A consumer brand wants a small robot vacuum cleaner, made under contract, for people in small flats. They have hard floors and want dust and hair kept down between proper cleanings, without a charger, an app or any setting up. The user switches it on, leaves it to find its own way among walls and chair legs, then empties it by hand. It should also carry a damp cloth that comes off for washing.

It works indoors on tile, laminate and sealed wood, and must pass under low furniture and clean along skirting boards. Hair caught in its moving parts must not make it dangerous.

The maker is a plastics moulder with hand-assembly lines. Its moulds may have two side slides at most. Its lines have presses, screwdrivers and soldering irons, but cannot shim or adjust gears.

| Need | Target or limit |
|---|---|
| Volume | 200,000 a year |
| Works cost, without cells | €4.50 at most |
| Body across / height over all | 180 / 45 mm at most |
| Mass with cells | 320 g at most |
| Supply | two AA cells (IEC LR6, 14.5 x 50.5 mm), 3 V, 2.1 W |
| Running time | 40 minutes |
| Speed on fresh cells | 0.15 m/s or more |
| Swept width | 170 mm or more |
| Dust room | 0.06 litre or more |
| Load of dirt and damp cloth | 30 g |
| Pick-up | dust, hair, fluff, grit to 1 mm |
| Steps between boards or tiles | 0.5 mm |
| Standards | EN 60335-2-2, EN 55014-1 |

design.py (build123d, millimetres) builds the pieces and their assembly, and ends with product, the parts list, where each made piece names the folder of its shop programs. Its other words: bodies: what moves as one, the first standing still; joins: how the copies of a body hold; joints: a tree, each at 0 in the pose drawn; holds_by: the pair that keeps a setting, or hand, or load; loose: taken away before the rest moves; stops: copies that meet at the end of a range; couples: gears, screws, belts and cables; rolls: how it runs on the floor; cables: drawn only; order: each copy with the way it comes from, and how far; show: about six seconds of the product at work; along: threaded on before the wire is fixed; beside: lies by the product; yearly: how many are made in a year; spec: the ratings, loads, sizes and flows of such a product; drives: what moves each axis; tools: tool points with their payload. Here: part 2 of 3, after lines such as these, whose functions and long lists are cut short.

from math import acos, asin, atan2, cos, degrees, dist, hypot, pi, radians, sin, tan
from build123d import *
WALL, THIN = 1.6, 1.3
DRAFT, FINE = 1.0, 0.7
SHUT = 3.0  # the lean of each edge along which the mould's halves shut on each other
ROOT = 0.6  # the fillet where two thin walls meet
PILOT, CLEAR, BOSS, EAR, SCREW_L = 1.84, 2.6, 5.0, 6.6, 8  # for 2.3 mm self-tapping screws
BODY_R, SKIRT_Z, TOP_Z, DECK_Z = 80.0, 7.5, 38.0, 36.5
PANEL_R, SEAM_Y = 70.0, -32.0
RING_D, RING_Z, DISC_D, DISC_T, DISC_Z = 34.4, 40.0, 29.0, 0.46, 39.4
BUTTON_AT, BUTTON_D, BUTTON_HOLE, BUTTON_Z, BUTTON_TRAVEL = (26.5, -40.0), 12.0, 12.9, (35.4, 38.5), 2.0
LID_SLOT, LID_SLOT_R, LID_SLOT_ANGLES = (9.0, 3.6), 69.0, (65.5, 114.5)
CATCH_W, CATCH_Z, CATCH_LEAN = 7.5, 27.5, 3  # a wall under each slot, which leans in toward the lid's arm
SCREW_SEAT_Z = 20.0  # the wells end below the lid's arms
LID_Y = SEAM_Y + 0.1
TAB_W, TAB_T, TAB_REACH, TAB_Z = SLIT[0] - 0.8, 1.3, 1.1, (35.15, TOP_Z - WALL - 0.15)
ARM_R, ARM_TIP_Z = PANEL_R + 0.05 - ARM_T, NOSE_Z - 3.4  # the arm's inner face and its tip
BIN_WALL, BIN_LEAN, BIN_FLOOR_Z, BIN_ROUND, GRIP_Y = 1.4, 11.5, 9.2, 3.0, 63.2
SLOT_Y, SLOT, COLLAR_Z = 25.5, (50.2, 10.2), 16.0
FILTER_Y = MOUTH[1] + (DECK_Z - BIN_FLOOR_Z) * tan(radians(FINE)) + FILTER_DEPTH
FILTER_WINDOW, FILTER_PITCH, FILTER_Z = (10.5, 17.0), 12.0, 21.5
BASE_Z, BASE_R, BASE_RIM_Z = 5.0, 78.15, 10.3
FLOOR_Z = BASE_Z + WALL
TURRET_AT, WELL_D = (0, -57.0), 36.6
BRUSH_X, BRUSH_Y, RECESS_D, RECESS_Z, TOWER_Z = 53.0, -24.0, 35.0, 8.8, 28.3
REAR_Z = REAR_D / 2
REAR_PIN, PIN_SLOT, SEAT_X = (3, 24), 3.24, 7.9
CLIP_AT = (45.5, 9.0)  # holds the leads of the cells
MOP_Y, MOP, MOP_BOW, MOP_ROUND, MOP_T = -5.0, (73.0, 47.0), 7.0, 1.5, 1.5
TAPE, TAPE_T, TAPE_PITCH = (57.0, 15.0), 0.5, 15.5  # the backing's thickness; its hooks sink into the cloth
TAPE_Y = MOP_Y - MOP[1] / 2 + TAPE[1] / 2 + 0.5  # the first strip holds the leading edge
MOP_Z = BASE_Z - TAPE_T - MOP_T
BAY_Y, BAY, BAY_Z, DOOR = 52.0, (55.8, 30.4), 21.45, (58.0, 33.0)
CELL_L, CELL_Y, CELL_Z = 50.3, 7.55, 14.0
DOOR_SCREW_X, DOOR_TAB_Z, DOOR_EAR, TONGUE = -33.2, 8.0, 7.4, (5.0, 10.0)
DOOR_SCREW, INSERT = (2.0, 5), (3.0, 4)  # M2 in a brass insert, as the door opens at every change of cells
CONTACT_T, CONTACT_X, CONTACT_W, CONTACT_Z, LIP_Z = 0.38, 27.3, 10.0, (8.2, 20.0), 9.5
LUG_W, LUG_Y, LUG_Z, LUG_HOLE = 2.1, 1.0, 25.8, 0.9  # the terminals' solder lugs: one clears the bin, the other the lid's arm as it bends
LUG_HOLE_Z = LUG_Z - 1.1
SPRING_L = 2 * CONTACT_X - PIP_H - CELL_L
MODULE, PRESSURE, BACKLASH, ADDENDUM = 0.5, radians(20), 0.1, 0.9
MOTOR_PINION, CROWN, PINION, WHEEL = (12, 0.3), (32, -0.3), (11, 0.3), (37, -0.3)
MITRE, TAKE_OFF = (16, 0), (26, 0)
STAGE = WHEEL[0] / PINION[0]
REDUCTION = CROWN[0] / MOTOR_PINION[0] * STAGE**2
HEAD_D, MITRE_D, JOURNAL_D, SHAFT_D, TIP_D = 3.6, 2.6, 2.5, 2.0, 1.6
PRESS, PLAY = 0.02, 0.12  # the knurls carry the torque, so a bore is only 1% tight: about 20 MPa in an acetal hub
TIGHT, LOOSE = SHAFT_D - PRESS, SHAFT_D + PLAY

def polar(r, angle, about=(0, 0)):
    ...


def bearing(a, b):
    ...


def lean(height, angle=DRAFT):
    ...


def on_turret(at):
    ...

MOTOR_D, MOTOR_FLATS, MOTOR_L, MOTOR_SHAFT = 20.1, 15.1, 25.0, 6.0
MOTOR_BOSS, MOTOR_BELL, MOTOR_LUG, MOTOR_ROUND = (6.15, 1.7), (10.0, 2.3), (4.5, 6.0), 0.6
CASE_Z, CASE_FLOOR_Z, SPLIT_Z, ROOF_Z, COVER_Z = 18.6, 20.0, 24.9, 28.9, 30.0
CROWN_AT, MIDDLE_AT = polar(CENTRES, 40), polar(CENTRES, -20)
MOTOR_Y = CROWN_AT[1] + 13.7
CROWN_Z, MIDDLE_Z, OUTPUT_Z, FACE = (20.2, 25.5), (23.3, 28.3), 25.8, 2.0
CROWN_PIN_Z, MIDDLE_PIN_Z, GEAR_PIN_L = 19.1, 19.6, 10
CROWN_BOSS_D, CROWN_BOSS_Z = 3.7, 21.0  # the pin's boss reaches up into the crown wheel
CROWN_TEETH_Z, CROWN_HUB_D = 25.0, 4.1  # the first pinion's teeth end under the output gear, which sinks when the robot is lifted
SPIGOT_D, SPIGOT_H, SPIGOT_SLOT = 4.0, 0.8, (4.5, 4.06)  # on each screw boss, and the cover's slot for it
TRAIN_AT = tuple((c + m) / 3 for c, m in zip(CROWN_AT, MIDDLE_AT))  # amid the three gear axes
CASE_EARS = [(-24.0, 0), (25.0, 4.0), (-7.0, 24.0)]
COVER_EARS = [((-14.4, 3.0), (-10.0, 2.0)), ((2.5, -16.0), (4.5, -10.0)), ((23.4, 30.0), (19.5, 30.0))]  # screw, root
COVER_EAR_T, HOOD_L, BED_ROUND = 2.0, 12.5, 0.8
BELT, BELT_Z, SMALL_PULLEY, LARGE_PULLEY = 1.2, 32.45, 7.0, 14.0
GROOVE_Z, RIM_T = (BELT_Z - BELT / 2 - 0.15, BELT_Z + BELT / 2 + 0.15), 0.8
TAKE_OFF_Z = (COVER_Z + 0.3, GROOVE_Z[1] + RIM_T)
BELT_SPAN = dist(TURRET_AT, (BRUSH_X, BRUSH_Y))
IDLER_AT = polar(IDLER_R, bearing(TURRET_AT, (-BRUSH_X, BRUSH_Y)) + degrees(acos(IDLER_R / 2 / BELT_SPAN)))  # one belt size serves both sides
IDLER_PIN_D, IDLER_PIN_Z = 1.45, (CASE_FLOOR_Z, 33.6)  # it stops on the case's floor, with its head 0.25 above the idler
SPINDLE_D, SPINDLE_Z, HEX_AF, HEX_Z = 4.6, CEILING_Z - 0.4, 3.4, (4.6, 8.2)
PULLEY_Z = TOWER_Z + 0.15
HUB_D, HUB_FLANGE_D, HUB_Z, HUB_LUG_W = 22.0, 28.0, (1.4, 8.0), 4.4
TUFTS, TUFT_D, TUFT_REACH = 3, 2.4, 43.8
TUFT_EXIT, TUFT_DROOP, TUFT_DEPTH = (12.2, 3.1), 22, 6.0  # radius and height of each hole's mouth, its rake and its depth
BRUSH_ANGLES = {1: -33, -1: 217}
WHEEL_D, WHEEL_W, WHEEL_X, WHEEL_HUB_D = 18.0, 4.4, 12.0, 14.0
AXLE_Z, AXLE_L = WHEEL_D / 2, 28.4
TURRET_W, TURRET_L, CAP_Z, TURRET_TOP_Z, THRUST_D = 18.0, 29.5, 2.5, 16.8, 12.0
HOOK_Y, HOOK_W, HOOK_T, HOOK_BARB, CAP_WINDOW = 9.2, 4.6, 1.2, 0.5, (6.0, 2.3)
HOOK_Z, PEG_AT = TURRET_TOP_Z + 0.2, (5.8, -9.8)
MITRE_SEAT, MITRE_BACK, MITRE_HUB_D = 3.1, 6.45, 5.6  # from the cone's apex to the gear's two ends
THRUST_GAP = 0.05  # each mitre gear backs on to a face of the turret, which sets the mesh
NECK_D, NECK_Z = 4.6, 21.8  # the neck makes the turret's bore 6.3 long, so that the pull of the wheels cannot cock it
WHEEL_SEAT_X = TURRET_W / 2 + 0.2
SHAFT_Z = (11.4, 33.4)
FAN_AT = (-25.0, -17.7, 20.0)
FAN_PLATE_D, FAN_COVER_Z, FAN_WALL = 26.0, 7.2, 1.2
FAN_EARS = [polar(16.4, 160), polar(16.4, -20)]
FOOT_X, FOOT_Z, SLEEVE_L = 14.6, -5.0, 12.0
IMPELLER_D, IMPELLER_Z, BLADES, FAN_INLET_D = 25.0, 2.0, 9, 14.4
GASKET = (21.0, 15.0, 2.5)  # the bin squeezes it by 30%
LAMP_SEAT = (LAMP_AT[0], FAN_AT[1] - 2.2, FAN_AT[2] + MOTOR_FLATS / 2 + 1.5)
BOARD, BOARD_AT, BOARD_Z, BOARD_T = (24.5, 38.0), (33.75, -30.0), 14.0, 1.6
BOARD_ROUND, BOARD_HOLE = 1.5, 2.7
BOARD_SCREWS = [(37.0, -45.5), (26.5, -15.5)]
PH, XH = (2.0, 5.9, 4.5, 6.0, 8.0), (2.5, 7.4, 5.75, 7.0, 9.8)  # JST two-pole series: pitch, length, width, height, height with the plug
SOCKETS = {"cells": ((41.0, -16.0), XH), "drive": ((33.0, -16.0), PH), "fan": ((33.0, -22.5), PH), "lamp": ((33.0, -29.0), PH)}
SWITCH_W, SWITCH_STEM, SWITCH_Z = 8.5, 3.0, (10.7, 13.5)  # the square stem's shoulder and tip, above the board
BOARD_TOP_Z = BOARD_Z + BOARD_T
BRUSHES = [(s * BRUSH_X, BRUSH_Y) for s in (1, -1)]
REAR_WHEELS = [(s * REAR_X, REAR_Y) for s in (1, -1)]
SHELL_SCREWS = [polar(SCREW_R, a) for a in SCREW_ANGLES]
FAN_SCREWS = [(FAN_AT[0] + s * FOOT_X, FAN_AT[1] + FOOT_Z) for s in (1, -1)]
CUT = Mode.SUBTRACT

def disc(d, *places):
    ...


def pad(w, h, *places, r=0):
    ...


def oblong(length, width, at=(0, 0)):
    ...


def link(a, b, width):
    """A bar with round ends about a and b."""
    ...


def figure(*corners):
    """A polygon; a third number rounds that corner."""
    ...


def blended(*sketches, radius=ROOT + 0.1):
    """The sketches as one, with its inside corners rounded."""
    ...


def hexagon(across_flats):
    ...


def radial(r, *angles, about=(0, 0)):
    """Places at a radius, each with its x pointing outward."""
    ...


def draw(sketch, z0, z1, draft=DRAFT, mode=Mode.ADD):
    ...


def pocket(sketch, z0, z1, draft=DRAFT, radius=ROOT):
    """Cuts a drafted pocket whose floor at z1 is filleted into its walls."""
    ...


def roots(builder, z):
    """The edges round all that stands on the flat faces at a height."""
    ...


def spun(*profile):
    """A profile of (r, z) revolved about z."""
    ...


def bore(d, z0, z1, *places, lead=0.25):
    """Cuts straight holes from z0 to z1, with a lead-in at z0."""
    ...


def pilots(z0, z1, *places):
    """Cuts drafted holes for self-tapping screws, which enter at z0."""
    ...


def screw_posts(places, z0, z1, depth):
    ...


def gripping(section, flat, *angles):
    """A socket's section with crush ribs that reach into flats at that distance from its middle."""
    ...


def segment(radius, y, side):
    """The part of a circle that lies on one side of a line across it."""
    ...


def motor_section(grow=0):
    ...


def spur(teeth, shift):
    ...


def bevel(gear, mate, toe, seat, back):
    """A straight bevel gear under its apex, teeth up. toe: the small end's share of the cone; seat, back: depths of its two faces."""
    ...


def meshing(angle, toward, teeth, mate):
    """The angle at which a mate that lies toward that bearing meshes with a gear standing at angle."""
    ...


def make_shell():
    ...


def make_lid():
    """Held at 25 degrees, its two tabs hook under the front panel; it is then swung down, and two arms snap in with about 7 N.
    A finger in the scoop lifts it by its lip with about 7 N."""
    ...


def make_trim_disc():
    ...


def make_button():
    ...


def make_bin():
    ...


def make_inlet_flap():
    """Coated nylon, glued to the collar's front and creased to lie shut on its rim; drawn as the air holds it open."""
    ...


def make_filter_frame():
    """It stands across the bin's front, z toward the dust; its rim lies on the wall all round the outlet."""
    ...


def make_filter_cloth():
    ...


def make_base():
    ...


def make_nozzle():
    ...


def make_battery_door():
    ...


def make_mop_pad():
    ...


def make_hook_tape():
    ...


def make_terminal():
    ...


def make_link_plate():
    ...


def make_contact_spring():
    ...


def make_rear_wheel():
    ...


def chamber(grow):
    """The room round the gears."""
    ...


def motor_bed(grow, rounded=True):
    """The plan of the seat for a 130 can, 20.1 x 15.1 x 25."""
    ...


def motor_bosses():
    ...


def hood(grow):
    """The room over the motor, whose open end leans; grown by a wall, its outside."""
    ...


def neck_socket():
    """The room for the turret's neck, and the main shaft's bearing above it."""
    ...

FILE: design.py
def make_gearbox_case():
    screws, spigot, ledge = [screw for screw, _ in COVER_EARS], SPLIT_Z + SPIGOT_H, THIN + ROOT + 0.1
    with BuildPart() as p:
        # The floor roofs the well, and a ring centres it there
        ears = [link(ear, polar(WELL_D / 2 - 4, bearing((0, 0), ear)), EAR) for ear in CASE_EARS]
        draw(blended(disc(WELL_D + 2.4), chamber(ledge), motor_bed(ledge), *ears, link(*COVER_EARS[2], EAR)), CASE_Z, CASE_FLOOR_Z)
        outer = WELL_D / 2 - 0.4
        add(spun((outer - 1.2, CASE_Z), (outer - 1.2, CASE_Z - 0.9), (outer - 0.9, CASE_Z - 1.2), (outer - 0.3, CASE_Z - 1.2), (outer, CASE_Z - 0.9), (outer, CASE_Z)))
        draw(motor_bed(THIN - 0.15), CASE_Z, SPLIT_Z - MOTOR_FLATS / 2 - THIN, 2)
        # Walls and screw bosses
        walls = blended(chamber(THIN), motor_bed(THIN), disc(BOSS, IDLER_AT, *screws), *[link(*ear, 2.4) for ear in COVER_EARS])
        draw(walls, CASE_FLOOR_Z, SPLIT_Z, FINE)
        fillet(roots(p, CASE_FLOOR_Z), ROOT)
        pocket(chamber(0), SPLIT_Z, CASE_FLOOR_Z, FINE)
        pocket(motor_bed(0), SPLIT_Z, SPLIT_Z - MOTOR_FLATS / 2, FINE)
        add(motor_bosses(), mode=CUT)
        with Locations(*screws):
            add(spun((0, SPLIT_Z), (SPIGOT_D / 2, SPLIT_Z), (SPIGOT_D / 2, spigot - 0.3), (SPIGOT_D / 2 - 0.3, spigot), (0, spigot)))
        # Bearing of the main shaft over the socket for the turret's neck, and seats of the pins
        with BuildSketch(mode=Mode.PRIVATE) as bearing_boss:
            add(disc(NECK_D + 2.5))
            add(disc(MODULE * CROWN[0] + 1.4, CROWN_AT), mode=CUT)  # 0.6 clear of the crown wheel's rim and its gate scar
        draw(bearing_boss.sketch, CASE_FLOOR_Z, MIDDLE_Z[0] - 0.25, FINE)
        draw(disc(4.35), MIDDLE_Z[0] - 0.25, OUTPUT_Z - 0.35, FINE)
        draw(disc(4.2, MIDDLE_AT), CASE_FLOOR_Z, MIDDLE_Z[0] - 0.15, FINE)
        draw(disc(CROWN_BOSS_D, CROWN_AT), CASE_FLOOR_Z, CROWN_BOSS_Z, 0)
        add(neck_socket(), mode=CUT)
        bore(TIGHT, MIDDLE_Z[0] - 0.15, MIDDLE_PIN_Z, MIDDLE_AT, lead=0.15)
        bore(TIGHT, CROWN_BOSS_Z, CROWN_PIN_Z, CROWN_AT, lead=0.15)
        draw(disc(IDLER_PIN_D + 0.2, IDLER_AT), SPLIT_Z, CASE_FLOOR_Z, FINE, CUT)
        pilots(spigot, CASE_Z, *screws)
        bore(CLEAR, CASE_FLOOR_Z, CASE_Z, *CASE_EARS, lead=0)
    return p.part


def make_gearbox_cover():
    screws = [screw for screw, _ in COVER_EARS]
    crown_top, middle_top = (z + GEAR_PIN_L + 0.1 for z in (CROWN_PIN_Z, MIDDLE_PIN_Z))
    with BuildPart() as p:
        draw(chamber(THIN), SPLIT_Z, COVER_Z, FINE)
        draw(disc(BOSS, IDLER_AT), SPLIT_Z, COVER_Z, FINE)
        add(hood(THIN))
        for screw, root in COVER_EARS:
            draw(link(screw, root, EAR), SPLIT_Z, SPLIT_Z + COVER_EAR_T, 0)
        draw(disc(4.4, CROWN_AT, MIDDLE_AT), COVER_Z, middle_top + 1, 10)
        draw(disc(BOSS - 1, IDLER_AT), COVER_Z, TAKE_OFF_Z[0] - 0.05, 10)
        pocket(chamber(0), SPLIT_Z, ROOF_Z, FINE)
        add([hood(0), motor_bosses()], mode=CUT)
        draw(disc(CROWN_HUB_D, CROWN_AT), ROOF_Z, CROWN_Z[1] + 0.2, FINE)
        draw(disc(4.2, MIDDLE_AT), ROOF_Z, MIDDLE_Z[1] + 0.2, 0)
        # The pins' upper ends slip into these seats, so that each pin is borne at both ends
        bore(LOOSE, CROWN_Z[1] + 0.2, crown_top, CROWN_AT, lead=0.4)
        bore(LOOSE, MIDDLE_Z[1] + 0.2, middle_top, MIDDLE_AT, lead=0.3)
        bore(LOOSE, ROOF_Z, COVER_Z)
        bore(IDLER_PIN_D - PRESS, TAKE_OFF_Z[0] - 0.05, SPLIT_Z, IDLER_AT)
        # The spigots' three slots point at the gears, and centre the cover there however the two halves shrink
        for screw in screws:
            with Locations(Pos(*screw) * Rot(Z=bearing(TRAIN_AT, screw))):
                draw(oblong(*SPIGOT_SLOT), SPLIT_Z, SPLIT_Z + SPIGOT_H + 0.05, 0, CUT)
                draw(oblong(*[size + 0.3 for size in SPIGOT_SLOT]), SPLIT_Z, SPLIT_Z + 0.15, 45, CUT)
        bore(CLEAR, SPLIT_Z, SPLIT_Z + COVER_EAR_T, *screws, lead=0)
    return p.part


PINION_BACK, CROWN_BACK, MITRE_RIM = 9.2, SPLIT_Z - CROWN_Z[0], 5.6  # where each bevel gear's teeth end, under its apex
PINION_FRONT, PINION_END = 6.2, 11.7


def make_motor_pinion():
    with BuildPart() as p:
        add(bevel(MOTOR_PINION, CROWN, 0.75, PINION_FRONT, PINION_BACK))
        draw(disc(4.4), -PINION_BACK, -PINION_END)
        bore(TIGHT, -PINION_END, CROWN_AT[1] - MOTOR_Y + MOTOR_SHAFT)  # blind: the motor's shaft bottoms in it
    return p.part


def make_crown_gear():
    """The crown wheel with the first pinion, whose plain hub runs on up to the cover; the origin is the cone's apex."""
    seat, teeth, top = (z - SPLIT_Z for z in (CROWN_BOSS_Z + 0.05, CROWN_TEETH_Z, CROWN_Z[1]))
    with BuildPart() as p:
        add(bevel(CROWN, MOTOR_PINION, 0.75, 3.0, CROWN_BACK))
        draw(spur(*PINION), -3.0, teeth, 0)
        draw(disc(CROWN_HUB_D), teeth, top, FINE)
        bore(CROWN_BOSS_D + 0.4, -CROWN_BACK, seat, lead=0.15)
        bore(LOOSE, seat, top, lead=0.15)
    return p.part


def make_middle_gear():
    with BuildPart() as p:
        draw(spur(*WHEEL), 0, FACE, 0)
        draw(spur(*PINION), FACE, MIDDLE_Z[1] - MIDDLE_Z[0], 0)
        bore(LOOSE, 0, MIDDLE_Z[1] - MIDDLE_Z[0], lead=0.15)
    return p.part


def make_output_gear():
    height = ROOF_Z - OUTPUT_Z - 0.15
    with BuildPart() as p:
        draw(spur(*WHEEL), 0, FACE, 0)
        draw(disc(5.4), FACE, height)
        bore(TIGHT, 0, height, lead=0.12)
    return p.part


def groove(pitch_d):
    """The profile of a pulley from the top of its lower flange to the top of its upper one."""
    root, (low, high) = (pitch_d - BELT) / 2, GROOVE_Z
    return [(root + 1.4, low), (root, low + 0.05), (root, high - 0.05), (root + 1.4, high), (root + 1.4, high + RIM_T)]


def make_take_off_gear():
    """The pulley stands above the teeth, so that the belt lifts off."""
    low, high = TAKE_OFF_Z
    with BuildPart() as p:
        draw(spur(*TAKE_OFF), low, GROOVE_Z[0], 0)
        add(spun((0, GROOVE_Z[0]), *groove(SMALL_PULLEY), (0, high)))
        draw(disc(3.4), high, SHAFT_Z[1], 3, CUT)
        bore(TIP_D - PRESS, low, high, lead=0.1)
    return p.part


def main_shaft_profile():
    (low, high), seat, back = SHAFT_Z, AXLE_Z + MITRE_SEAT, AXLE_Z + MITRE_BACK
    head, mitre, journal, output, tip = (d / 2 for d in (HEAD_D, MITRE_D, JOURNAL_D, SHAFT_D, TIP_D))
    return [(0, low), (head - 0.2, low), (head, low + 0.2), (head, seat), (mitre, seat), (mitre, back - 0.3), (journal, back - 0.1), (journal, OUTPUT_Z),
            (output, OUTPUT_Z), (output, TAKE_OFF_Z[0]), (tip, TAKE_OFF_Z[0]), (tip, high - 0.3), (tip - 0.2, high), (0, high)]


def idler_pin_profile():
    low, seat, r = *IDLER_PIN_Z, IDLER_PIN_D / 2
    return [(0, low), (r - 0.2, low), (r, low + 0.3), (r, seat), (1.3, seat), (1.3, seat + 0.4), (1.1, seat + 0.6), (0, seat + 0.6)]


def axle_profile():
    end, collar = AXLE_L / 2, MITRE_SEAT - 0.7
    head, mitre, journal, wheel = (d / 2 for d in (HEAD_D, MITRE_D, JOURNAL_D, SHAFT_D))
    return [(0, -end), (wheel - 0.2, -end), (wheel, 0.3 - end), (wheel, -WHEEL_SEAT_X), (journal, -WHEEL_SEAT_X), (journal, collar),
            (head - 0.2, collar), (head, collar + 0.2), (head, MITRE_SEAT), (mitre, MITRE_SEAT), (mitre, MITRE_BACK - 0.3), (journal, MITRE_BACK - 0.1),
            (journal, WHEEL_SEAT_X), (wheel, WHEEL_SEAT_X), (wheel, end - 0.3), (wheel - 0.2, end), (0, end)]


def make_main_shaft():
    """Three knurled seats, each smaller than the last."""
    return spun(*main_shaft_profile())


def make_idler_pin():
    return spun(*idler_pin_profile())


def make_axle():
    """Knurled under the gear, which stops on the collar, and under both wheels, which stop on the journals."""
    return spun(*axle_profile())


def make_brush_spindle():
    """Pulley, shank and the brush's hexagon in one; it drops into its tower, and the shell keeps it there."""
    low, high, web = GROOVE_Z[0] - RIM_T, GROOVE_Z[1] + RIM_T, 0.6
    flange, rim = (LARGE_PULLEY - BELT) / 2 + 1.4, (LARGE_PULLEY - BELT) / 2 - 1.2
    with BuildPart() as p:
        add(spun((0, PULLEY_Z), (3.0, PULLEY_Z), (3.05, BELT_Z - web), (rim - 0.05, BELT_Z - web), (rim, low), (flange, low), *groove(LARGE_PULLEY),
                 (rim, high), (rim - 0.05, BELT_Z + web), (3.05, BELT_Z + web), (3.0, SPINDLE_Z), (0, SPINDLE_Z)))
        draw(pad(3.2, 1.0, *radial(4.1, 0, 120, 240)), BELT_Z + web, high, 0)
        draw(disc(SPINDLE_D), PULLEY_Z, HEX_Z[1], FINE)
        draw(hexagon(HEX_AF), *HEX_Z, 0)
        draw(disc(2.6), SPINDLE_Z, SPINDLE_Z - 12, DRAFT, CUT)
    return p.part


# ---------------------------------------------------------------- turret

def turret_outline(inset=0):
    with BuildSketch() as s:
        Circle(TURRET_L / 2 - inset)
        Rectangle(TURRET_W - 2 * inset, TURRET_L, mode=Mode.INTERSECT)
        fillet(s.vertices(), 2.5 - inset)
    return s.sketch


def axle_seats():
    with BuildPart() as p:
        extrude(Plane.YZ * disc(JOURNAL_D + PLAY, (0, AXLE_Z)), amount=TURRET_W / 2 + 1, both=True)
    return p.part


def at_hooks(section):
    """A section drawn across at both hooks, narrowing upward from the width of a window."""
    with BuildPart() as p:
        extrude(Plane.YZ * section, amount=CAP_WINDOW[0], both=True)
        mirror(about=Plane.XZ)
        draw(pad(CAP_WINDOW[0], TURRET_L), CAP_Z, CASE_Z, SHUT, Mode.INTERSECT)
    return p.part


def cap_windows():
    """The windows under the two barbs."""
    outer, height = HOOK_Y + 0.15, HOOK_Z - CAP_Z
    inner = outer - CAP_WINDOW[1]
    return at_hooks(figure((inner, CAP_Z), (outer, CAP_Z), (outer - lean(height, FINE), HOOK_Z), (inner + lean(height, SHUT), HOOK_Z)))


def thrust_pad(grow):
    """The plan of the pad that backs the axle's gear."""
    face, wall = MITRE_BACK + THRUST_GAP - grow, TURRET_W / 2 - THIN / 2
    return pad(wall - face, MITRE_HUB_D, ((wall + face) / 2, 0))


def make_turret():
    roof, top, ring, neck = AXLE_Z + MITRE_BACK + THRUST_GAP, CASE_Z - 0.04, THRUST_D / 2, NECK_D / 2
    with BuildPart() as p:
        draw(turret_outline(), AXLE_Z, TURRET_TOP_Z)
        draw(turret_outline(THIN), AXLE_Z, roof, DRAFT, CUT)
        # The thrust ring carries the robot's nose
        add(spun((0, TURRET_TOP_Z), (ring, TURRET_TOP_Z), (ring, top - 0.25), (ring - 0.25, top), (ring - 1.3, top), (ring - 1.35, TURRET_TOP_Z + 0.01),
                 (neck + lean(NECK_Z - TURRET_TOP_Z, FINE), TURRET_TOP_Z + 0.01), (neck, NECK_Z - 0.3), (neck - 0.3, NECK_Z), (0, NECK_Z)))
        bore(JOURNAL_D + PLAY, roof, NECK_Z)
        draw(thrust_pad(lean(roof - AXLE_Z - MITRE_HUB_D / 2, FINE)), roof, AXLE_Z, FINE)
        draw(pad(HOOK_W + 0.4, HOOK_T + HOOK_BARB + 0.5, *[(0, s * (HOOK_Y + 1.0)) for s in (1, -1)]), roof, TURRET_TOP_Z, 0, CUT)
        draw(link(PEG_AT, (TURRET_W / 2 - 1.5, PEG_AT[1]), 2.2), roof, AXLE_Z, FINE)
        add(Pos(*PEG_AT) * spun((0, AXLE_Z), (0.85, AXLE_Z), (0.85, AXLE_Z - 1.5), (0.6, AXLE_Z - 2), (0, AXLE_Z - 2)))
        add(axle_seats(), mode=CUT)
    return p.part


def make_turret_cap():
    floor, barb, tip = CAP_Z + THIN, HOOK_Z, CASE_Z - 0.3
    with BuildPart() as p:
        draw(turret_outline(), AXLE_Z, CAP_Z)
        fillet(p.edges().group_by(Axis.Z)[0], 1.2)
        draw(turret_outline(THIN), AXLE_Z, floor, DRAFT, CUT)
        draw(disc(4.2, PEG_AT), floor, AXLE_Z, FINE)
        draw(thrust_pad(lean(AXLE_Z - MITRE_HUB_D / 2 - floor, FINE)), floor, AXLE_Z, FINE)
        bore(1.8, AXLE_Z, CAP_Z, PEG_AT)
        # Two snap hooks reach up through the turret's roof
        out, edge = HOOK_Y + HOOK_T, HOOK_Y - HOOK_BARB - 0.1
        add(at_hooks(figure((edge, floor), (out + 0.25, floor), (out, tip), (HOOK_Y + 0.2, tip), (edge, barb + 0.3))))
        add([cap_windows(), axle_seats()], mode=CUT)
    return p.part


def make_mitre_gear():
    hub = MITRE_HUB_D / 2
    with BuildPart() as p:
        add(bevel(MITRE, MITRE, 0.68, MITRE_SEAT, MITRE_RIM))
        add(spun((0, -MITRE_RIM), (hub, -MITRE_RIM), (hub - 0.02, 0.2 - MITRE_BACK), (hub - 0.2, -MITRE_BACK), (0, -MITRE_BACK)))
        bore(MITRE_D - PRESS, -MITRE_SEAT, -MITRE_BACK, lead=0.2)
    return p.part


def make_drive_wheel():
    """z points outward. The bead round the rim keeps the tyre on."""
    r, half, hub = WHEEL_HUB_D / 2, WHEEL_W / 2, WHEEL_X - WHEEL_SEAT_X
    with BuildPart() as p:
        add(spun((0, -hub), (2.3, -hub), (2.35, -0.6), (r - 1.25, -0.6), (r - 1.2, -half), (r, -half), (r, -0.7), (r + 0.5, -0.4), (r + 0.5, 0.4), (r, 0.7),
                 (r, half), (r - 1.2, half), (r - 1.25, 0.6), (2.35, 0.6), (2.3, half), (0, half)))
        bore(TIGHT, -hub, half, lead=0.12)
    return p.part


def make_tyre():
    r, half, tread = WHEEL_HUB_D / 2 - 0.16, WHEEL_W / 2, WHEEL_D / 2
    return spun((r, -half), (tread, -half, 1.7), (tread, half, 1.7), (r, half), (r, 0.7), (r + 0.5, 0.4), (r + 0.5, -0.4), (r, -0.7))


# ---------------------------------------------------------------- brushes

def tuft_places():
    """In the hub: the mouth of each hole, with x running out along the tuft."""
    return [Rot(Z=k * 360 / TUFTS) * Pos(TUFT_EXIT[0], 0, TUFT_EXIT[1]) * Rot(Y=TUFT_DROOP) for k in range(TUFTS)]


def make_brush_hub(drilled=True):
    (low, high), r = HUB_Z, HUB_D / 2
    flange, spokes = high - 1.2, range(0, 360, 360 // TUFTS)
    with BuildPart(mode=Mode.PRIVATE) as lug:
        draw(pad(6, HUB_LUG_W, (r + 1.2, 0)), flange, low)
        split(bisect_by=Plane(tuft_places()[0] * Rot(Y=90)), keep=Keep.BOTTOM)
    with BuildPart() as p:
        add(spun((0, low), (r - 0.1, low, 1.0), (r, flange), (HUB_FLANGE_D / 2, flange), (HUB_FLANGE_D / 2, high),
                 (r - 1.3, high), (r - 1.4, low + THIN), (0, low + THIN)))
        draw(disc(6.8), low + THIN, high, FINE)
        draw(pad(7.8, HUB_LUG_W, *radial(6.4, *spokes)), low + THIN, high - 0.6, FINE)
        with PolarLocations(0, TUFTS):
            add(lug.part)
        draw(gripping(hexagon(HEX_AF + 0.12), HEX_AF / 2, *range(30, 360, 60)), high, HEX_Z[0], 0, CUT)
        draw(hexagon(HEX_AF + 0.7), high, high - 0.8, 35, CUT)
        draw(disc(2.6), HEX_Z[0], low + THIN, DRAFT, CUT)
        if drilled:
            for place in tuft_places():
                extrude(place * (Plane.YZ * disc(TUFT_D)), amount=-TUFT_DEPTH, mode=CUT)
    return p.part


def make_tuft():
    """Nylon bristles, about the brush's axis, drawn as the floor bends them. Free they are straight, and end 9 below it.
    The outer 10 lie flat with 0.02 N a tuft, so a brush takes 0.8 mN m of the 4.5 at which its belt slips."""
    (out, height), thick, thin, strands = TUFT_EXIT, 1.6, 0.5, 11
    bent = 3 * (height - thin / 2) / tan(radians(TUFT_DROOP))

    def section(share):
        left = 1 - share
        width, depth = 2.0 + 3.6 * share, thin + (thick - thin) * left
        return Pos(out + share * bent, 0, depth / 2 + (height - thick / 2) * left**3) * Rot(Y=TUFT_DROOP * left**2) * (Plane.YZ * pad(width, depth, r=0.4 * depth))

    with BuildPart() as p:
        extrude(tuft_places()[0] * (Plane.YZ * disc(TUFT_D + 0.1)), amount=-TUFT_DEPTH)
        loft([section(k / 6) for k in range(7)], ruled=True)
        for k in range(strands):
            across, reach = k - (strands - 1) / 2, TUFT_REACH - 0.6 * (3 * k % 4)
            loft([Plane.YZ.offset(out + bent) * pad(0.42, thin - 0.1, (0.47 * across, thin / 2)), Plane.YZ.offset(reach) * pad(0.62, thin, (0.73 * across, thin / 2))])
    return p.part


def belt_outline(grow):
    small, large = SMALL_PULLEY / 2 + grow, LARGE_PULLEY / 2 + grow
    angle = 90 + degrees(asin((large - small) / BELT_SPAN))
    with BuildSketch() as s:
        with BuildLine():
            near = ThreePointArc(polar(small, angle), (-small, 0), polar(small, -angle))
            far = ThreePointArc(polar(large, angle, (BELT_SPAN, 0)), (BELT_SPAN + large, 0), polar(large, -angle, (BELT_SPAN, 0)))
            Line(near @ 0, far @ 0)
            Line(near @ 1, far @ 1)
        make_face()
    return s.sketch


def make_belt():
    with BuildPart() as p:
        extrude(belt_outline(BELT / 2), amount=BELT / 2, both=True)
        extrude(belt_outline(-BELT / 2), amount=BELT / 2, both=True, mode=CUT)
    return p.part


# ---------------------------------------------------------------- fan

def fan_plate():
    with BuildSketch() as s:
        add([disc(FAN_PLATE_D), link(*FAN_EARS, EAR)])
    return s.sketch


def foot_holes(length=3.0):
    with BuildPart() as p:
        extrude(Plane.XZ.offset(-0.5) * disc(CLEAR, (FOOT_X, FOOT_Z), (-FOOT_X, FOOT_Z)), amount=length)
    return p.part


def make_fan_housing():
    lamp_x, lamp_y = FAN_AT[0] - LAMP_SEAT[0], LAMP_SEAT[2] - FAN_AT[2]
    with BuildPart() as p:
        draw(fan_plate(), 0, FAN_WALL, 0)
        draw(pad(2 * FOOT_X + EAR, THIN + 0.1, (0, -THIN / 2)), 0, FAN_WALL, 0)
        draw(disc(EAR, *FAN_EARS), FAN_WALL, FAN_WALL + 0.6, 0)
        bore(BOSS + 0.1, FAN_WALL + 0.6, FAN_WALL, *FAN_EARS, lead=0.2)  # locates the cover's posts
        # Sleeve for the 130 can, with two feet and a cradle for the lamp
        draw(motor_section(1.5), 0, -SLEEVE_L, FINE)
        fillet(roots(p, 0), ROOT)
        draw(pad(2 * FOOT_X + EAR, THIN + 0.1, (0, -THIN / 2)), 0, FOOT_Z - EAR / 2, FINE)
        draw(pad(1.1, 3.0, *[(lamp_x + s * 2.5, lamp_y + 1) for s in (1, -1)]), 0, -4.5, FINE)
        pocket(motor_section(0.22), -SLEEVE_L, 0, FINE)
        bore(MOTOR_BOSS[0] + 0.12, 0, FAN_WALL)
        bore(CLEAR, 0, FAN_WALL, *FAN_EARS, lead=0)
        add(foot_holes(), mode=CUT)
    return p.part


def make_fan_cover():
    top = FAN_COVER_Z + FAN_WALL
    with BuildPart() as p:
        draw(fan_plate(), FAN_COVER_Z, top, 0)
        screw_posts(FAN_EARS, FAN_COVER_Z, FAN_WALL, FAN_COVER_Z)
        bore(FAN_INLET_D, top, FAN_COVER_Z, lead=0.3)
        draw(pad(FAN_WALL, GASKET[0]), FAN_COVER_Z, top, 0)  # keeps a finger out while the bin is away
    return p.part

def make_impeller():
    """Backward-curved blades on a disc; it turns clockwise about z. The motor's shaft bottoms in its hub."""
    back, r = IMPELLER_Z, IMPELLER_D / 2
    with BuildSketch() as blade:
        with BuildLine(mode=Mode.PRIVATE) as line:
            ThreePointArc(polar(6.8, 0), polar(9.4, 20), polar(r - 0.7, 36))
        SlotArc(line.edge(), 1.0)
    with BuildPart() as p:
        draw(disc(IMPELLER_D + 2), back, back + 1, 0)
        draw(disc(4.8), back + 1, MOTOR_SHAFT + 0.8)
        with PolarLocations(0, BLADES):
            draw(blade.sketch, back + 1, FAN_COVER_Z - 0.6, FINE)
        fillet(roots(p, back + 1), 0.5)
        draw(disc(IMPELLER_D), back, FAN_COVER_Z, 0, Mode.INTERSECT)
        bore(TIGHT, back, MOTOR_SHAFT)
    return p.part


def make_fan_gasket():
    with BuildPart() as p:
        extrude(disc(GASKET[0]), amount=GASKET[2])
        bore(GASKET[1], 0, GASKET[2], lead=0)
    return p.part


# ---------------------------------------------------------------- board and bought parts

def on_board(at):
    return at[0] - BOARD_AT[0], at[1] - BOARD_AT[1]


def make_board():
    """The notch lets it lift out past the gearbox's ear."""
    x, y = on_board(on_turret(COVER_EARS[2][0]))
    with BuildPart() as p:
        extrude(pad(*BOARD, r=BOARD_ROUND), amount=BOARD_T)
        draw(link((x, y), (x - EAR, y), EAR + 1.2), 0, BOARD_T, 0, CUT)
        bore(BOARD_HOLE, 0, BOARD_T, *map(on_board, BOARD_SCREWS), lead=0)
    return p.part


def make_motor_can():
    with BuildPart() as p:
        draw(motor_section(), -MOTOR_L, 0, 0)
        fillet(p.faces().filter_by(Plane.XY).edges(), MOTOR_ROUND)
        draw(disc(MOTOR_BOSS[0]), 0, MOTOR_BOSS[1], 0)
        draw(segment(MOTOR_BELL[0] / 2, 4.0, -1), -MOTOR_L, -MOTOR_L - MOTOR_BELL[1], 0)
        draw(pad(0.4, 2.0, *[(s * MOTOR_LUG[0], MOTOR_LUG[1]) for s in (1, -1)]), -MOTOR_L, -MOTOR_L - 2, 0)
        bore(SHAFT_D + 0.06, MOTOR_BOSS[1], -MOTOR_L - MOTOR_BELL[1], lead=0)
        bore(13.0, -2, 4 - MOTOR_L, lead=0)
    return p.part


def make_motor_rotor():
    return spun((0, -MOTOR_L - 1.8), (1, -MOTOR_L - 1.8), (1, 4.1 - MOTOR_L), (6.2, 4.1 - MOTOR_L), (6.2, -2.1), (1, -2.1),
                (1, MOTOR_SHAFT - 0.2), (0.8, MOTOR_SHAFT), (0, MOTOR_SHAFT))


def make_capacitor():
    """A ceramic disc whose leads reach the motor's two lugs."""
    with BuildPart() as p:
        add(spun((0, -0.8), (1.6, -0.8, 0.6), (1.6, 0.8, 0.6), (0, 0.8)))
        extrude(Plane.YZ * disc(0.5), amount=MOTOR_LUG[0] - 0.2, both=True)
    return p.part


def make_switch_body():
    with BuildPart() as p:
        draw(pad(SWITCH_W, SWITCH_W), 0, SWITCH_W, 0)
        draw(pad(5.1, 5.1), 4.5 - BUTTON_TRAVEL, 7.3, 0, CUT)
        draw(pad(4.1, 4.1), 7.3, SWITCH_W, 0, CUT)
    return p.part


def make_switch_plunger():
    with BuildPart() as p:
        draw(pad(5.0, 5.0), 4.5, 7.3, 0)
        draw(pad(4.0, 4.0), 7.3, SWITCH_Z[0], 0)
        draw(pad(SWITCH_STEM, SWITCH_STEM), *SWITCH_Z, 0)
    return p.part


def make_socket(series=PH):
    """The slot in its wall keys the plug."""
    _, length, width, height, _ = series
    with BuildPart() as p:
        draw(pad(length, width, (0, -0.55)), 0, height, 0)
        draw(pad(length - 1, width - 1, (0, -0.55)), 1.5, height, 0, CUT)
        draw(pad(1.6, 1.0, (0, width / 2 - 0.85)), 1.5, height, 0, CUT)
    return p.part


def make_plug(series=PH):
    _, length, width, height, top = series
    with BuildPart() as p:
        draw(pad(length - 0.96, width - 0.96, (0, -0.55)), 1.5, height + 0.6, 0)
        draw(pad(1.4, 0.6, (0, width / 2 - 0.85)), 1.8, height + 0.6, 0)
        draw(pad(length - 0.1, width, (0, -0.55)), height + 0.6, top, 0)
    return p.part


def make_lamp():
    """A 3 mm LED with its leads bent aside."""
    with BuildPart() as p:
        add(spun((0, 0), (1.9, 0), (1.9, 1), (1.5, 1), (1.5, 5.2, 1.45), (0, 5.2)))
        draw(pad(0.5, 4.5, (1.27, -2.5), (-1.27, -2.5)), 0.2, 0.7, 0)
    return p.part


def make_cell():
    return spun((0, 0), (6.75, 0), (7.15, 0.5), (7.15, 48.6), (6.75, 49.1), (2.55, 49.1), (2.55, CELL_L), (0, CELL_L))


def make_screw(length):
    with BuildPart() as p:
        add(spun((0, -length), (0.25, -length), (1.15, 1.84 - length), (1.15, 0), (2.2, 0), (2.2, 1.1), (1.45, 1.9), (0, 1.9)))
        for w, h in ((2.4, 0.55), (0.55, 2.4)):
            draw(pad(w, h), 1.9, 0.8, 8, CUT)
    return p.part


def make_door_screw():
    d, length = DOOR_SCREW
    with BuildPart() as p:
        add(spun((0, -length), (d / 2 - 0.25, -length), (d / 2, 0.25 - length), (d / 2, 0), (d, 0), (d, 0.7), (0.6 * d, 1.6), (0, 1.6)))
        for w, h in ((2.1, 0.5), (0.5, 2.1)):
            draw(pad(w, h), 1.6, 0.6, 8, CUT)
    return p.part


def make_insert():
    (d, length), r = INSERT, DOOR_SCREW[0] / 2
    return spun((r, 0), (d / 2, 0), (d / 2, -length), (r, -length))


def make_dowel(d, length):
    return spun((0, 0), (0.4 * d, 0), (d / 2, d / 10), (d / 2, length - d / 10), (0.4 * d, length), (0, length))


# ---------------------------------------------------------------- places

def frame(origin, x, z):
    return Plane(origin, x_dir=x, z_dir=z).location


X, Y, Z = (1, 0, 0), (0, 1, 0), (0, 0, 1)
LEFT, AHEAD, DOWN = (-1, 0, 0), (0, -1, 0), (0, 0, -1)
SWIVEL = Pos(*TURRET_AT)
AXLE_AT = (*TURRET_AT, AXLE_Z)
CROWN_APEX = (*on_turret(CROWN_AT), SPLIT_Z)
DRIVE_MOTOR = frame((*on_turret((CROWN_AT[0], MOTOR_Y)), SPLIT_Z), X, AHEAD)
FAN = frame(FAN_AT, LEFT, Y)
FILTER = Pos(0, FILTER_Y, BIN_FLOOR_Z) * Rot(X=FINE) * frame((0, 0, -BIN_FLOOR_Z), LEFT, Y)
SWITCH = Pos(*BUTTON_AT, BOARD_TOP_Z)
UPWARD = Rot(X=180)  # a screw that goes in from below
TAB_FOOT_Y, ARM_FOOT_Y = LID_Y - TAB_REACH + 0.5, (Rot(Z=LID_SLOT_ANGLES[0]) * Pos(ARM_R + 0.25, lean(TOP_Z - ARM_TIP_Z, SHUT) - CATCH_W / 2)).position.Y
LID_ASIDE = Pos(225, TAB_FOOT_Y) * Rot(X=bearing((TAB_FOOT_Y, ARM_TIP_Z), (ARM_FOOT_Y, TAB_Z[0]))) * Pos(0, -TAB_FOOT_Y, -TAB_Z[0])

MIDDLE_ANGLE = meshing(0, bearing((0, 0), MIDDLE_AT), WHEEL[0], PINION[0])
CROWN_ANGLE = meshing(MIDDLE_ANGLE, bearing(MIDDLE_AT, CROWN_AT), WHEEL[0], PINION[0])
PINION_ANGLE = meshing(CROWN_ANGLE - 90, 0, CROWN[0], MOTOR_PINION[0]) - 180
IDLER_ANGLE = meshing(0, bearing((0, 0), IDLER_AT), TAKE_OFF[0], TAKE_OFF[0])
BRUSH_PLACES = [Pos(s * BRUSH_X, BRUSH_Y) * Rot(Z=BRUSH_ANGLES[s]) for s in (1, -1)]
BELT_PLACES = [Pos(*start, BELT_Z) * Rot(Z=bearing(start, end)) for start, end in zip((TURRET_AT, on_turret(IDLER_AT)), BRUSHES)]
WHEEL_PLACES = [frame((s * WHEEL_X, TURRET_AT[1], AXLE_Z), Y, (s, 0, 0)) for s in (1, -1)]
CELL_PLACES = [frame((s * (SPRING_L - CONTACT_X), BAY_Y - s * CELL_Y, CELL_Z), Y, (s, 0, 0)) for s in (1, -1)]
SPRING_PLACES = [frame((-s * CONTACT_X, BAY_Y - s * CELL_Y, CELL_Z), Y, (s, 0, 0)) for s in (1, -1)]

if __name__ == "__main__":
    screw = make_screw(SCREW_L)
    motor_can, motor_rotor, capacitor = make_motor_can(), make_motor_rotor(), make_capacitor()
    mitre_gear, take_off_gear, gear_pin, rear_pin = make_mitre_gear(), make_take_off_gear(), make_dowel(SHAFT_D, GEAR_PIN_L), make_dowel(*REAR_PIN)
    drive_wheel, tyre, rear_wheel = make_drive_wheel(), make_tyre(), make_rear_wheel()
    spindle, hub, tuft, belt = make_brush_spindle(), make_brush_hub(), make_tuft(), make_belt()
    terminal, spring, cell, tape = make_terminal(), make_contact_spring(), make_cell(), make_hook_tape()
    socket, plug = make_socket(), make_plug()
    assembly = Compound(children=[
        Location() * make_base(),  # Base-1
        Location() * make_shell(),  # Shell-1
        LID_ASIDE * make_lid(),  # Lid-1
        Pos(0, SEAM_Y, DISC_Z) * make_trim_disc(),  # Trim disc-1
        Pos(*BUTTON_AT) * make_button(),  # Button-1
        Location() * make_bin(),  # Bin-1
        Location() * make_inlet_flap(),  # Inlet flap-1
        FILTER * make_filter_frame(),  # Filter frame-1
        FILTER * Pos(0, FILTER_Z) * make_filter_cloth(),  # Filter cloth-1
        Pos(0, SLOT_Y) * make_nozzle(),  # Nozzle-1
        *[Pos(0, TAPE_Y + k * TAPE_PITCH, BASE_Z - TAPE_T) * tape for k in range(2)],  # Hook tape
        Pos(0, MOP_Y) * make_mop_pad(),  # Mop pad-1
        Pos(0, BAY_Y) * make_battery_door(),  # Battery door-1
        *[frame((CONTACT_X, BAY_Y + s * CELL_Y, 0), Y, X) * terminal for s in (-1, 1)],  # Terminal
        frame((-CONTACT_X, BAY_Y, 0), AHEAD, LEFT) * make_link_plate(),  # Link plate-1
        *[place * spring for place in SPRING_PLACES],  # Contact spring
        *[place * cell for place in CELL_PLACES],  # Cell
        *[frame((*at, REAR_Z), Y, X) * rear_wheel for at in REAR_WHEELS],  # Rear wheel
        *[frame((x - REAR_PIN[1] / 2, y, REAR_Z), Y, X) * rear_pin for x, y in REAR_WHEELS],  # Rear pin
        SWIVEL * make_gearbox_case(),  # Gearbox case-1
        SWIVEL * make_gearbox_cover(),  # Gearbox cover-1
        DRIVE_MOTOR * motor_can,  # Drive motor-1
        DRIVE_MOTOR * motor_rotor,  # Drive rotor-1
        frame(CROWN_APEX, DOWN, AHEAD) * Rot(Z=PINION_ANGLE) * make_motor_pinion(),  # Motor pinion-1
        Pos(*CROWN_APEX) * Rot(Z=CROWN_ANGLE) * make_crown_gear(),  # Crown gear-1
        SWIVEL * Pos(*MIDDLE_AT, MIDDLE_Z[0]) * Rot(Z=MIDDLE_ANGLE) * make_middle_gear(),  # Middle gear-1
        SWIVEL * Pos(Z=OUTPUT_Z) * make_output_gear(),  # Output gear-1
        *[SWIVEL * Pos(*at, z) * gear_pin for at, z in ((CROWN_AT, CROWN_PIN_Z), (MIDDLE_AT, MIDDLE_PIN_Z))],  # Gear pin
        SWIVEL * make_main_shaft(),  # Main shaft-1
        SWIVEL * take_off_gear,  # Take-off gear-1
        SWIVEL * Pos(*IDLER_AT) * Rot(Z=IDLER_ANGLE) * take_off_gear,  # Take-off gear-2
        SWIVEL * Pos(*IDLER_AT) * make_idler_pin(),  # Idler pin-1
        SWIVEL * make_turret(),  # Turret-1
        SWIVEL * make_turret_cap(),  # Turret cap-1
        frame(AXLE_AT, X, DOWN) * mitre_gear,  # Mitre gear-1
        frame(AXLE_AT, Z, LEFT) * Rot(Z=180 / MITRE[0]) * mitre_gear,  # Mitre gear-2
        frame(AXLE_AT, Y, X) * make_axle(),  # Axle-1
        *[place * drive_wheel for place in WHEEL_PLACES],  # Drive wheel
        *[place * tyre for place in WHEEL_PLACES],  # Tyre
        *[place * spindle for place in BRUSH_PLACES],  # Brush spindle
        *[place * hub for place in BRUSH_PLACES],  # Brush hub
        *[place * Rot(Z=k * 360 / TUFTS) * tuft for place in BRUSH_PLACES for k in range(TUFTS)],  # Tuft
        *[place * belt for place in BELT_PLACES],  # Belt
        FAN * make_fan_housing(),  # Fan housing-1
        FAN * make_fan_cover(),  # Fan cover-1
        FAN * make_impeller(),  # Impeller-1
        FAN * Pos(Z=FAN_COVER_Z + FAN_WALL) * make_fan_gasket(),  # Fan gasket-1
        FAN * motor_can,  # Fan motor-1
        FAN * motor_rotor,  # Fan rotor-1
        *[motor * Pos(0, MOTOR_LUG[1], -MOTOR_L - 1) * capacitor for motor in (DRIVE_MOTOR, FAN)],  # Capacitor
        Pos(*LAMP_SEAT) * make_lamp(),  # Lamp-1
        Pos(*BOARD_AT, BOARD_Z) * make_board(),  # Board-1
        SWITCH * make_switch_body(),  # Switch-1
        SWITCH * make_switch_plunger(),  # Switch plunger-1
        *[Pos(*at, BOARD_TOP_Z) * socket for at, series in SOCKETS.values() if series is PH],  # Socket
        *[Pos(*at, BOARD_TOP_Z) * plug for at, series in SOCKETS.values() if series is PH],  # Plug
        Pos(*SOCKETS["cells"][0], BOARD_TOP_Z) * make_socket(XH),  # Cell socket-1
        Pos(*SOCKETS["cells"][0], BOARD_TOP_Z) * make_plug(XH),  # Cell plug-1
        *[Pos(*at, SCREW_SEAT_Z) * UPWARD * screw for at in SHELL_SCREWS],  # Screw
        *[SWIVEL * Pos(*at, SPLIT_Z + COVER_EAR_T) * screw for at, _ in COVER_EARS],  # Screw
        *[SWIVEL * Pos(*at, CASE_FLOOR_Z) * screw for at in CASE_EARS],  # Screw
        *[FAN * Pos(*at) * UPWARD * screw for at in FAN_EARS],  # Screw
        *[Pos(*at, FAN_AT[2]) * screw for at in FAN_SCREWS],  # Screw
        *[Pos(*at, BOARD_TOP_Z) * screw for at in BOARD_SCREWS],  # Screw
        Pos(DOOR_SCREW_X, BAY_Y, DOOR_TAB_Z) * UPWARD * make_insert(),  # Door insert-1
        Pos(DOOR_SCREW_X, BAY_Y, FLOOR_Z) * UPWARD * make_door_screw(),  # Door screw-1
    ])


# ---------------------------------------------------------------- product

def copies(name, *numbers):
    return [f"{name}-{n}" for n in numbers]


def made(name, material, finish, **more):
    return {name: {"folder": name.lower().replace(" ", "_").replace("-", "_"), "material": material, "finish": finish, **more}}


def bought(name, what, finish=None, **more):
    return {name: {"bought": what, **({"finish": finish} if finish else {}), **more}}


def hinge(name, at, axis, on="frame", **more):
    return {"name": name, "type": "hinge", "on": on, "moves": name, "at": at, "axis": axis, **more}


def put(names, way=None, travel=40, **more):
    return {"put": [names] if isinstance(names, str) else names, **({"from": way, "travel": travel} if way else {}), **more}


def group(name, *steps):
    return {"group": name, "steps": list(steps)}


def lead(colour, socket, pin, *points):
    """A 24 AWG wire, good for 3.5 A, from one pole of a plug, through points of (place, direction)."""
    (x, y), (pitch, *_, height) = SOCKETS[socket]
    start = (x + (pin - 0.5) * pitch, y, BOARD_TOP_Z + height)
    return {"d": 1.1, "finish": f"{colour} plastic", "through": [["frame", at, way] for at, way in ((start, Z), *points)]}


def motor_lug(motor, side):
    return tuple((motor * Pos(side * (MOTOR_LUG[0] + 0.2), MOTOR_LUG[1] + 0.4, -MOTOR_L - 1)).position)


def over_motor(y):
    """Three points that carry a wire along the lane behind the gearbox's hood, across the drive motor."""
    top = SPLIT_Z + MOTOR_FLATS / 2 + 0.6
    return [((25.0, y - 0.8, top - 2.4), (-1, 0.25, 0.55)), ((16.0, y, top), LEFT), ((2.5, y, top), LEFT)]


def to_fan(side, y):
    """Down beside the drive motor, along the floor and under the fan motor, far from the belts, and up to a lug."""
    x, floor = FAN_AT[0] - side * (MOTOR_LUG[0] + 4), FLOOR_Z + 1.8 - 0.6 * side
    under = [((-24.0, -30.5, floor), (-1, -0.1, 0))] if side > 0 else []
    return [*over_motor(y), ((-4.4, y - 0.5, 26.0), DOWN), ((-4.4, y - 2, 15.0), (0, -0.5, -1)), ((-9.0, -27.6, floor), (-1, -0.4, 0)), *under,
            ((x, -38.0, floor), AHEAD), ((x, -44.0, 15.0), Z), ((x, -44.0, 21.0), Z), (motor_lug(FAN, side), (side, 0, 0))]


def lamp_leg(side):
    return (LAMP_SEAT[0] + side * 1.27, LAMP_SEAT[1] - 4.6, LAMP_SEAT[2] + 0.6), Y


def to_cell(side):
    """From the plug through the clip and over the wheel's hood to a terminal.
    The minus lead passes between the lugs and comes to its own from the inner side, away from the lid's arm."""
    x, y, bend = CLIP_AT[0] + 0.58 * side, BAY_Y + LUG_Y + side * CELL_Y, CELL_Y / 2
    plus = [((CONTACT_X + CONTACT_T, y, LUG_HOLE_Z), LEFT)]
    minus = [((CONTACT_X, y - 2 * bend, LUG_HOLE_Z), LEFT), ((CONTACT_X - bend, y - bend, LUG_HOLE_Z), Y), ((CONTACT_X, y, LUG_HOLE_Z), X)]
    return [((42.4 + side, -11.5 + 0.4 * side, 29.2 - 0.4 * side), (0.3, 1, 0)), ((x, CLIP_AT[1], 13.0), Y), ((x, 30.0, 25.6), (0, 1, 0.25)),
            *(minus if side > 0 else plus)]


BLACK, GLOSS, WHITE = "#2b292b plastic", "#1f1e20 plastic", "white plastic"
MOTOR_RPM, MOTOR_NM, FAN_RPM, FAN_NM, STALL_NM, EFFICIENCY = 7000, 0.0006, 14000, 0.00017, 0.0022, 0.7
STEEL, ACETAL = "cold-heading steel C10C", "acetal (POM)"
DRIVE_UNIT, FAN_UNIT = (f"130 brushed DC motor 3 V 0.35 A {rpm} rpm, knurled shaft 2 x 6" for rpm in (MOTOR_RPM, FAN_RPM))
SWITCH_UNIT = "latching push switch 8.5 x 8.5, 30 V 1 A"
SIDES = ((1, "right"), (2, "left"))
DRIVE_PAIR = ["Drive motor-1", "Drive rotor-1"]

product = {
    "name": "Mini sweeping robot",
    "yearly": 200000,
    "pieces": {
        **made("Base", "ABS", BLACK), **made("Shell", "ABS", BLACK), **made("Button", "ABS", GLOSS),
        **made("Lid", "ABS", BLACK),
        **made("Trim disc", "aluminium 1050-H14", "aluminium"),
        **made("Bin", "ABS", GLOSS), **made("Inlet flap", "fabric", "black fabric"), **made("Filter frame", "ABS", BLACK), **made("Filter cloth", "felt", "grey felt"),
        **made("Nozzle", "ABS", WHITE), **made("Battery door", "ABS", BLACK), **made("Rear wheel", "ABS", GLOSS),
        **made("Hook tape", "fabric", "black fabric"), **made("Mop pad", "felt", "white felt"),  # nylon hook tape and microfibre
        **made("Terminal", "steel DC01", "nickel"), **made("Link plate", "steel DC01", "nickel"),
        **made("Contact spring", "spring steel", "nickel"),
        **made("Gearbox case", ACETAL, WHITE), **made("Gearbox cover", ACETAL, WHITE),
        **made("Motor pinion", ACETAL, WHITE), **made("Crown gear", "PA6", WHITE), **made("Middle gear", ACETAL, WHITE),
        **made("Output gear", "PA6", WHITE), **made("Take-off gear", ACETAL, WHITE), **made("Mitre gear", ACETAL, WHITE),
        **made("Main shaft", STEEL, "nickel"), **made("Idler pin", STEEL, "nickel"), **made("Axle", STEEL, "nickel"),
        **made("Turret", "PA6", BLACK), **made("Turret cap", "PA6", BLACK),
        **made("Drive wheel", ACETAL, WHITE), **made("Tyre", "TPE", "#cfcabf plastic"),
        **made("Brush spindle", ACETAL, GLOSS), **made("Brush hub", "PP", BLACK),
        **made("Fan housing", "ABS", GLOSS), **made("Fan cover", "ABS", GLOSS), **made("Impeller", ACETAL, WHITE),
        **made("Fan gasket", "foam", "dark grey foam"), **made("Board", "FR4", "green"),
        **bought("Drive motor", DRIVE_UNIT, "zinc steel", grams=12), **bought("Drive rotor", DRIVE_UNIT, "steel", grams=5),
        **bought("Fan motor", FAN_UNIT, "zinc steel", grams=12), **bought("Fan rotor", FAN_UNIT, "steel", grams=5),
        **bought("Capacitor", "ceramic disc capacitor 100 nF 50 V", "orange plastic", grams=0.1),
        **bought("Switch", SWITCH_UNIT, "grey plastic", grams=0.8), **bought("Switch plunger", SWITCH_UNIT, WHITE, grams=0.2),
        **bought("Socket", "JST B2B-PH-K socket, 2 A", WHITE, material="PA6", grams=0.15),
        **bought("Plug", "JST PHR-2 plug, 2 A", WHITE, material="PA6", grams=0.1),
        **bought("Cell socket", "JST B2B-XH-A socket, 3 A", WHITE, material="PA6", grams=0.25),
        **bought("Cell plug", "JST XHP-2 plug, 3 A", WHITE, material="PA6", grams=0.15),
        **bought("Lamp", "red LED 3 mm with a clear lens, 5 mA", "clear", grams=0.1),
        **bought("Tuft", "nylon bristle tuft 2.4 x 40", "#141416 plastic", material="PA6", grams=0.15, flexible=True),  # cut from bought 0.15 mm filament
        **bought("Belt", "square drive belt 1.2 x 45 inside", WHITE, material="silicone", grams=0.3),  # stretched 9%, it slips at 4.5 mN m
        **bought("Cell", "CELL AA", grams=23), **bought("Gear pin", "ISO2338 2x10"), **bought("Rear pin", "ISO2338 3x24"),
        **bought("Screw", "TAPPING 2.3x8"), **bought("Door screw", "ISO7045 M2x5"), **bought("Door insert", "INSERT M2x4"),
    },
    "bodies": {
        "frame": ["Base-1", "Shell-1"],
        "swivel": ["Turret-1", "Turret cap-1"],
        "axle": ["Axle-1", "Mitre gear-2", *copies("Drive wheel", 1, 2), *copies("Tyre", 1, 2)],
        "main shaft": ["Main shaft-1", "Mitre gear-1", "Output gear-1", "Take-off gear-1"],
        "middle gear": ["Middle gear-1"],
        "crown gear": ["Crown gear-1"],
        "drive rotor": ["Drive rotor-1", "Motor pinion-1"],
        "idler": ["Take-off gear-2"],
        **{f"{side} brush": [f"Brush spindle-{n}", f"Brush hub-{n}", *copies("Tuft", *range(TUFTS * n - 2, TUFTS * n + 1))] for n, side in SIDES},
        **{f"{side} wheel": [f"Rear wheel-{n}"] for n, side in SIDES},
        "fan": ["Fan rotor-1", "Impeller-1"],
        "button": ["Button-1", "Switch plunger-1"],
        "bin": ["Bin-1", "Inlet flap-1", "Filter frame-1", "Filter cloth-1"],
        "mop": ["Mop pad-1"],
    },
    "joins": [
        ["Trim disc-1", "Shell-1", "glue"], ["Nozzle-1", "Base-1", "glue"], ["Button-1", "Switch plunger-1", "press"],
        *[[tape, "Base-1", "glue"] for tape in copies("Hook tape", 1, 2)], ["Inlet flap-1", "Bin-1", "glue"], ["Filter cloth-1", "Filter frame-1", "glue"], ["Filter frame-1", "Bin-1", "press"],
        ["Door insert-1", "Base-1", "press"], *[[pin, "Gearbox case-1", "press"] for pin in copies("Gear pin", 1, 2)],
        *[[contact, "Base-1", "press"] for contact in ("Terminal-1", "Terminal-2", "Link plate-1")],  # their teeth bite into the slots
        ["Contact spring-1", "Link plate-1", "solder"], ["Contact spring-2", "Terminal-2", "solder"],
        ["Motor pinion-1", "Drive rotor-1", "press"], ["Impeller-1", "Fan rotor-1", "press"],
        *[[gear, "Main shaft-1", "press"] for gear in ("Mitre gear-1", "Output gear-1", "Take-off gear-1")],
        ["Idler pin-1", "Gearbox cover-1", "press"], ["Turret cap-1", "Turret-1", "snap"], ["Mitre gear-2", "Axle-1", "press"],
        *[join for n, _ in SIDES for join in (
            [f"Drive wheel-{n}", "Axle-1", "press"], [f"Tyre-{n}", f"Drive wheel-{n}", "press"], [f"Rear pin-{n}", "Base-1", "snap"],
            [f"Brush hub-{n}", f"Brush spindle-{n}", "press"])],
        *[[f"Tuft-{k + 1}", f"Brush hub-{k // TUFTS + 1}", "press"] for k in range(2 * TUFTS)],  # each is driven in with a wire anchor
        ["Fan gasket-1", "Fan cover-1", "glue"], ["Lamp-1", "Fan housing-1", "glue"],
        ["Capacitor-1", "Drive motor-1", "solder"], ["Capacitor-2", "Fan motor-1", "solder"], ["Switch-1", "Board-1", "solder"],
        *[join for n in range(1, 4) for join in ([f"Socket-{n}", "Board-1", "solder"], [f"Plug-{n}", f"Socket-{n}", "press"])],
        ["Cell socket-1", "Board-1", "solder"], ["Cell plug-1", "Cell socket-1", "press"],
    ],
    "joints": [
        # Turret and axle make a differential on the main shaft. On a free floor the tyres hold the turret straight and the wheels run.
        # Once the body drags with more than 0.5 N, one tyre slips and the shaft takes the turret round at about 100 rpm.
        hinge("main shaft", (*TURRET_AT, SPLIT_Z), Z), hinge("swivel", AXLE_AT, Z, on="main shaft"), hinge("axle", AXLE_AT, X, on="swivel"),
        hinge("middle gear", (*on_turret(MIDDLE_AT), SPLIT_Z), Z), hinge("crown gear", CROWN_APEX, Z), hinge("drive rotor", CROWN_APEX, Y),
        hinge("idler", (*on_turret(IDLER_AT), BELT_Z), Z),
        *[hinge(f"{side} brush", (*BRUSHES[n - 1], BASE_RIM_Z), Z) for n, side in SIDES],
        *[hinge(f"{side} wheel", (*REAR_WHEELS[n - 1], REAR_Z), X) for n, side in SIDES],
        hinge("fan", FAN_AT, AHEAD),
        {"name": "button", "type": "slide", "on": "frame", "moves": "button", "at": (*BUTTON_AT, TOP_Z), "axis": DOWN,
         "range": [0, BUTTON_TRAVEL], "holds_by": ["Switch-1", "Switch plunger-1"]},  # it latches a little short of the full stroke
        {"name": "bin", "type": "slide", "on": "frame", "moves": "bin", "at": (0, SLOT_Y, DECK_Z), "axis": Z, "range": [0, 40], "loose": True},
        # The pad hangs on the tape's hooks, and is peeled off to be washed
        {"name": "mop", "type": "slide", "on": "frame", "moves": "mop", "at": (0, MOP_Y, MOP_Z + MOP_T), "axis": DOWN, "range": [0, 10], "loose": True},
    ],
    "stops": [{"joint": "button", "at": at, "between": ["Switch plunger-1", "Switch-1"]} for at in (0, BUTTON_TRAVEL)],
    "couples": [
        {"follows": "swivel", "drive": "axle", "ratio": 1, "between": ["Mitre gear-1", "Mitre gear-2"]},
        {"follows": "middle gear", "drive": "main shaft", "ratio": -STAGE, "between": ["Middle gear-1", "Output gear-1"]},
        {"follows": "crown gear", "drive": "middle gear", "ratio": -STAGE, "between": ["Crown gear-1", "Middle gear-1"]},
        {"follows": "drive rotor", "drive": "crown gear", "ratio": CROWN[0] / MOTOR_PINION[0], "between": ["Motor pinion-1", "Crown gear-1"]},
        {"follows": "idler", "drive": "main shaft", "ratio": -1, "between": ["Take-off gear-2", "Take-off gear-1"]},
        *[{"follows": f"{side} brush", "drive": drive, "between": [f"Brush spindle-{n}", f"Take-off gear-{n}"], "belt": f"Belt-{n}"}
          for (n, side), drive in zip(SIDES, ("main shaft", "idler"))],
    ],
    "drives": [
        {"joint": "main shaft", "by": DRIVE_PAIR, "rated": MOTOR_NM * REDUCTION * EFFICIENCY, "peak": STALL_NM * REDUCTION * EFFICIENCY,
         "speed": 6 * MOTOR_RPM / REDUCTION},  # 232 rpm: 0.22 m/s at the wheels, 116 rpm at the brushes
        # Tip speed 18 m/s: 190 Pa shut, and 0.8 l/s with the lid on, which is 2.2 m/s in the nozzle.
        {"joint": "fan", "by": ["Fan motor-1", "Fan rotor-1"], "rated": FAN_NM, "peak": STALL_NM, "speed": 6 * FAN_RPM},
    ],
    "tools": [{"on": "Bin-1", "at": (0, SLOT_Y, BIN_FLOOR_Z), "payload_kg": 0.03}],
    "rolls": {"along": AHEAD, "wheels": [["axle", "Tyre-1", "Tyre-2"], ["right wheel", "Rear wheel-1"], ["left wheel", "Rear wheel-2"]], "driven_by": "axle"},
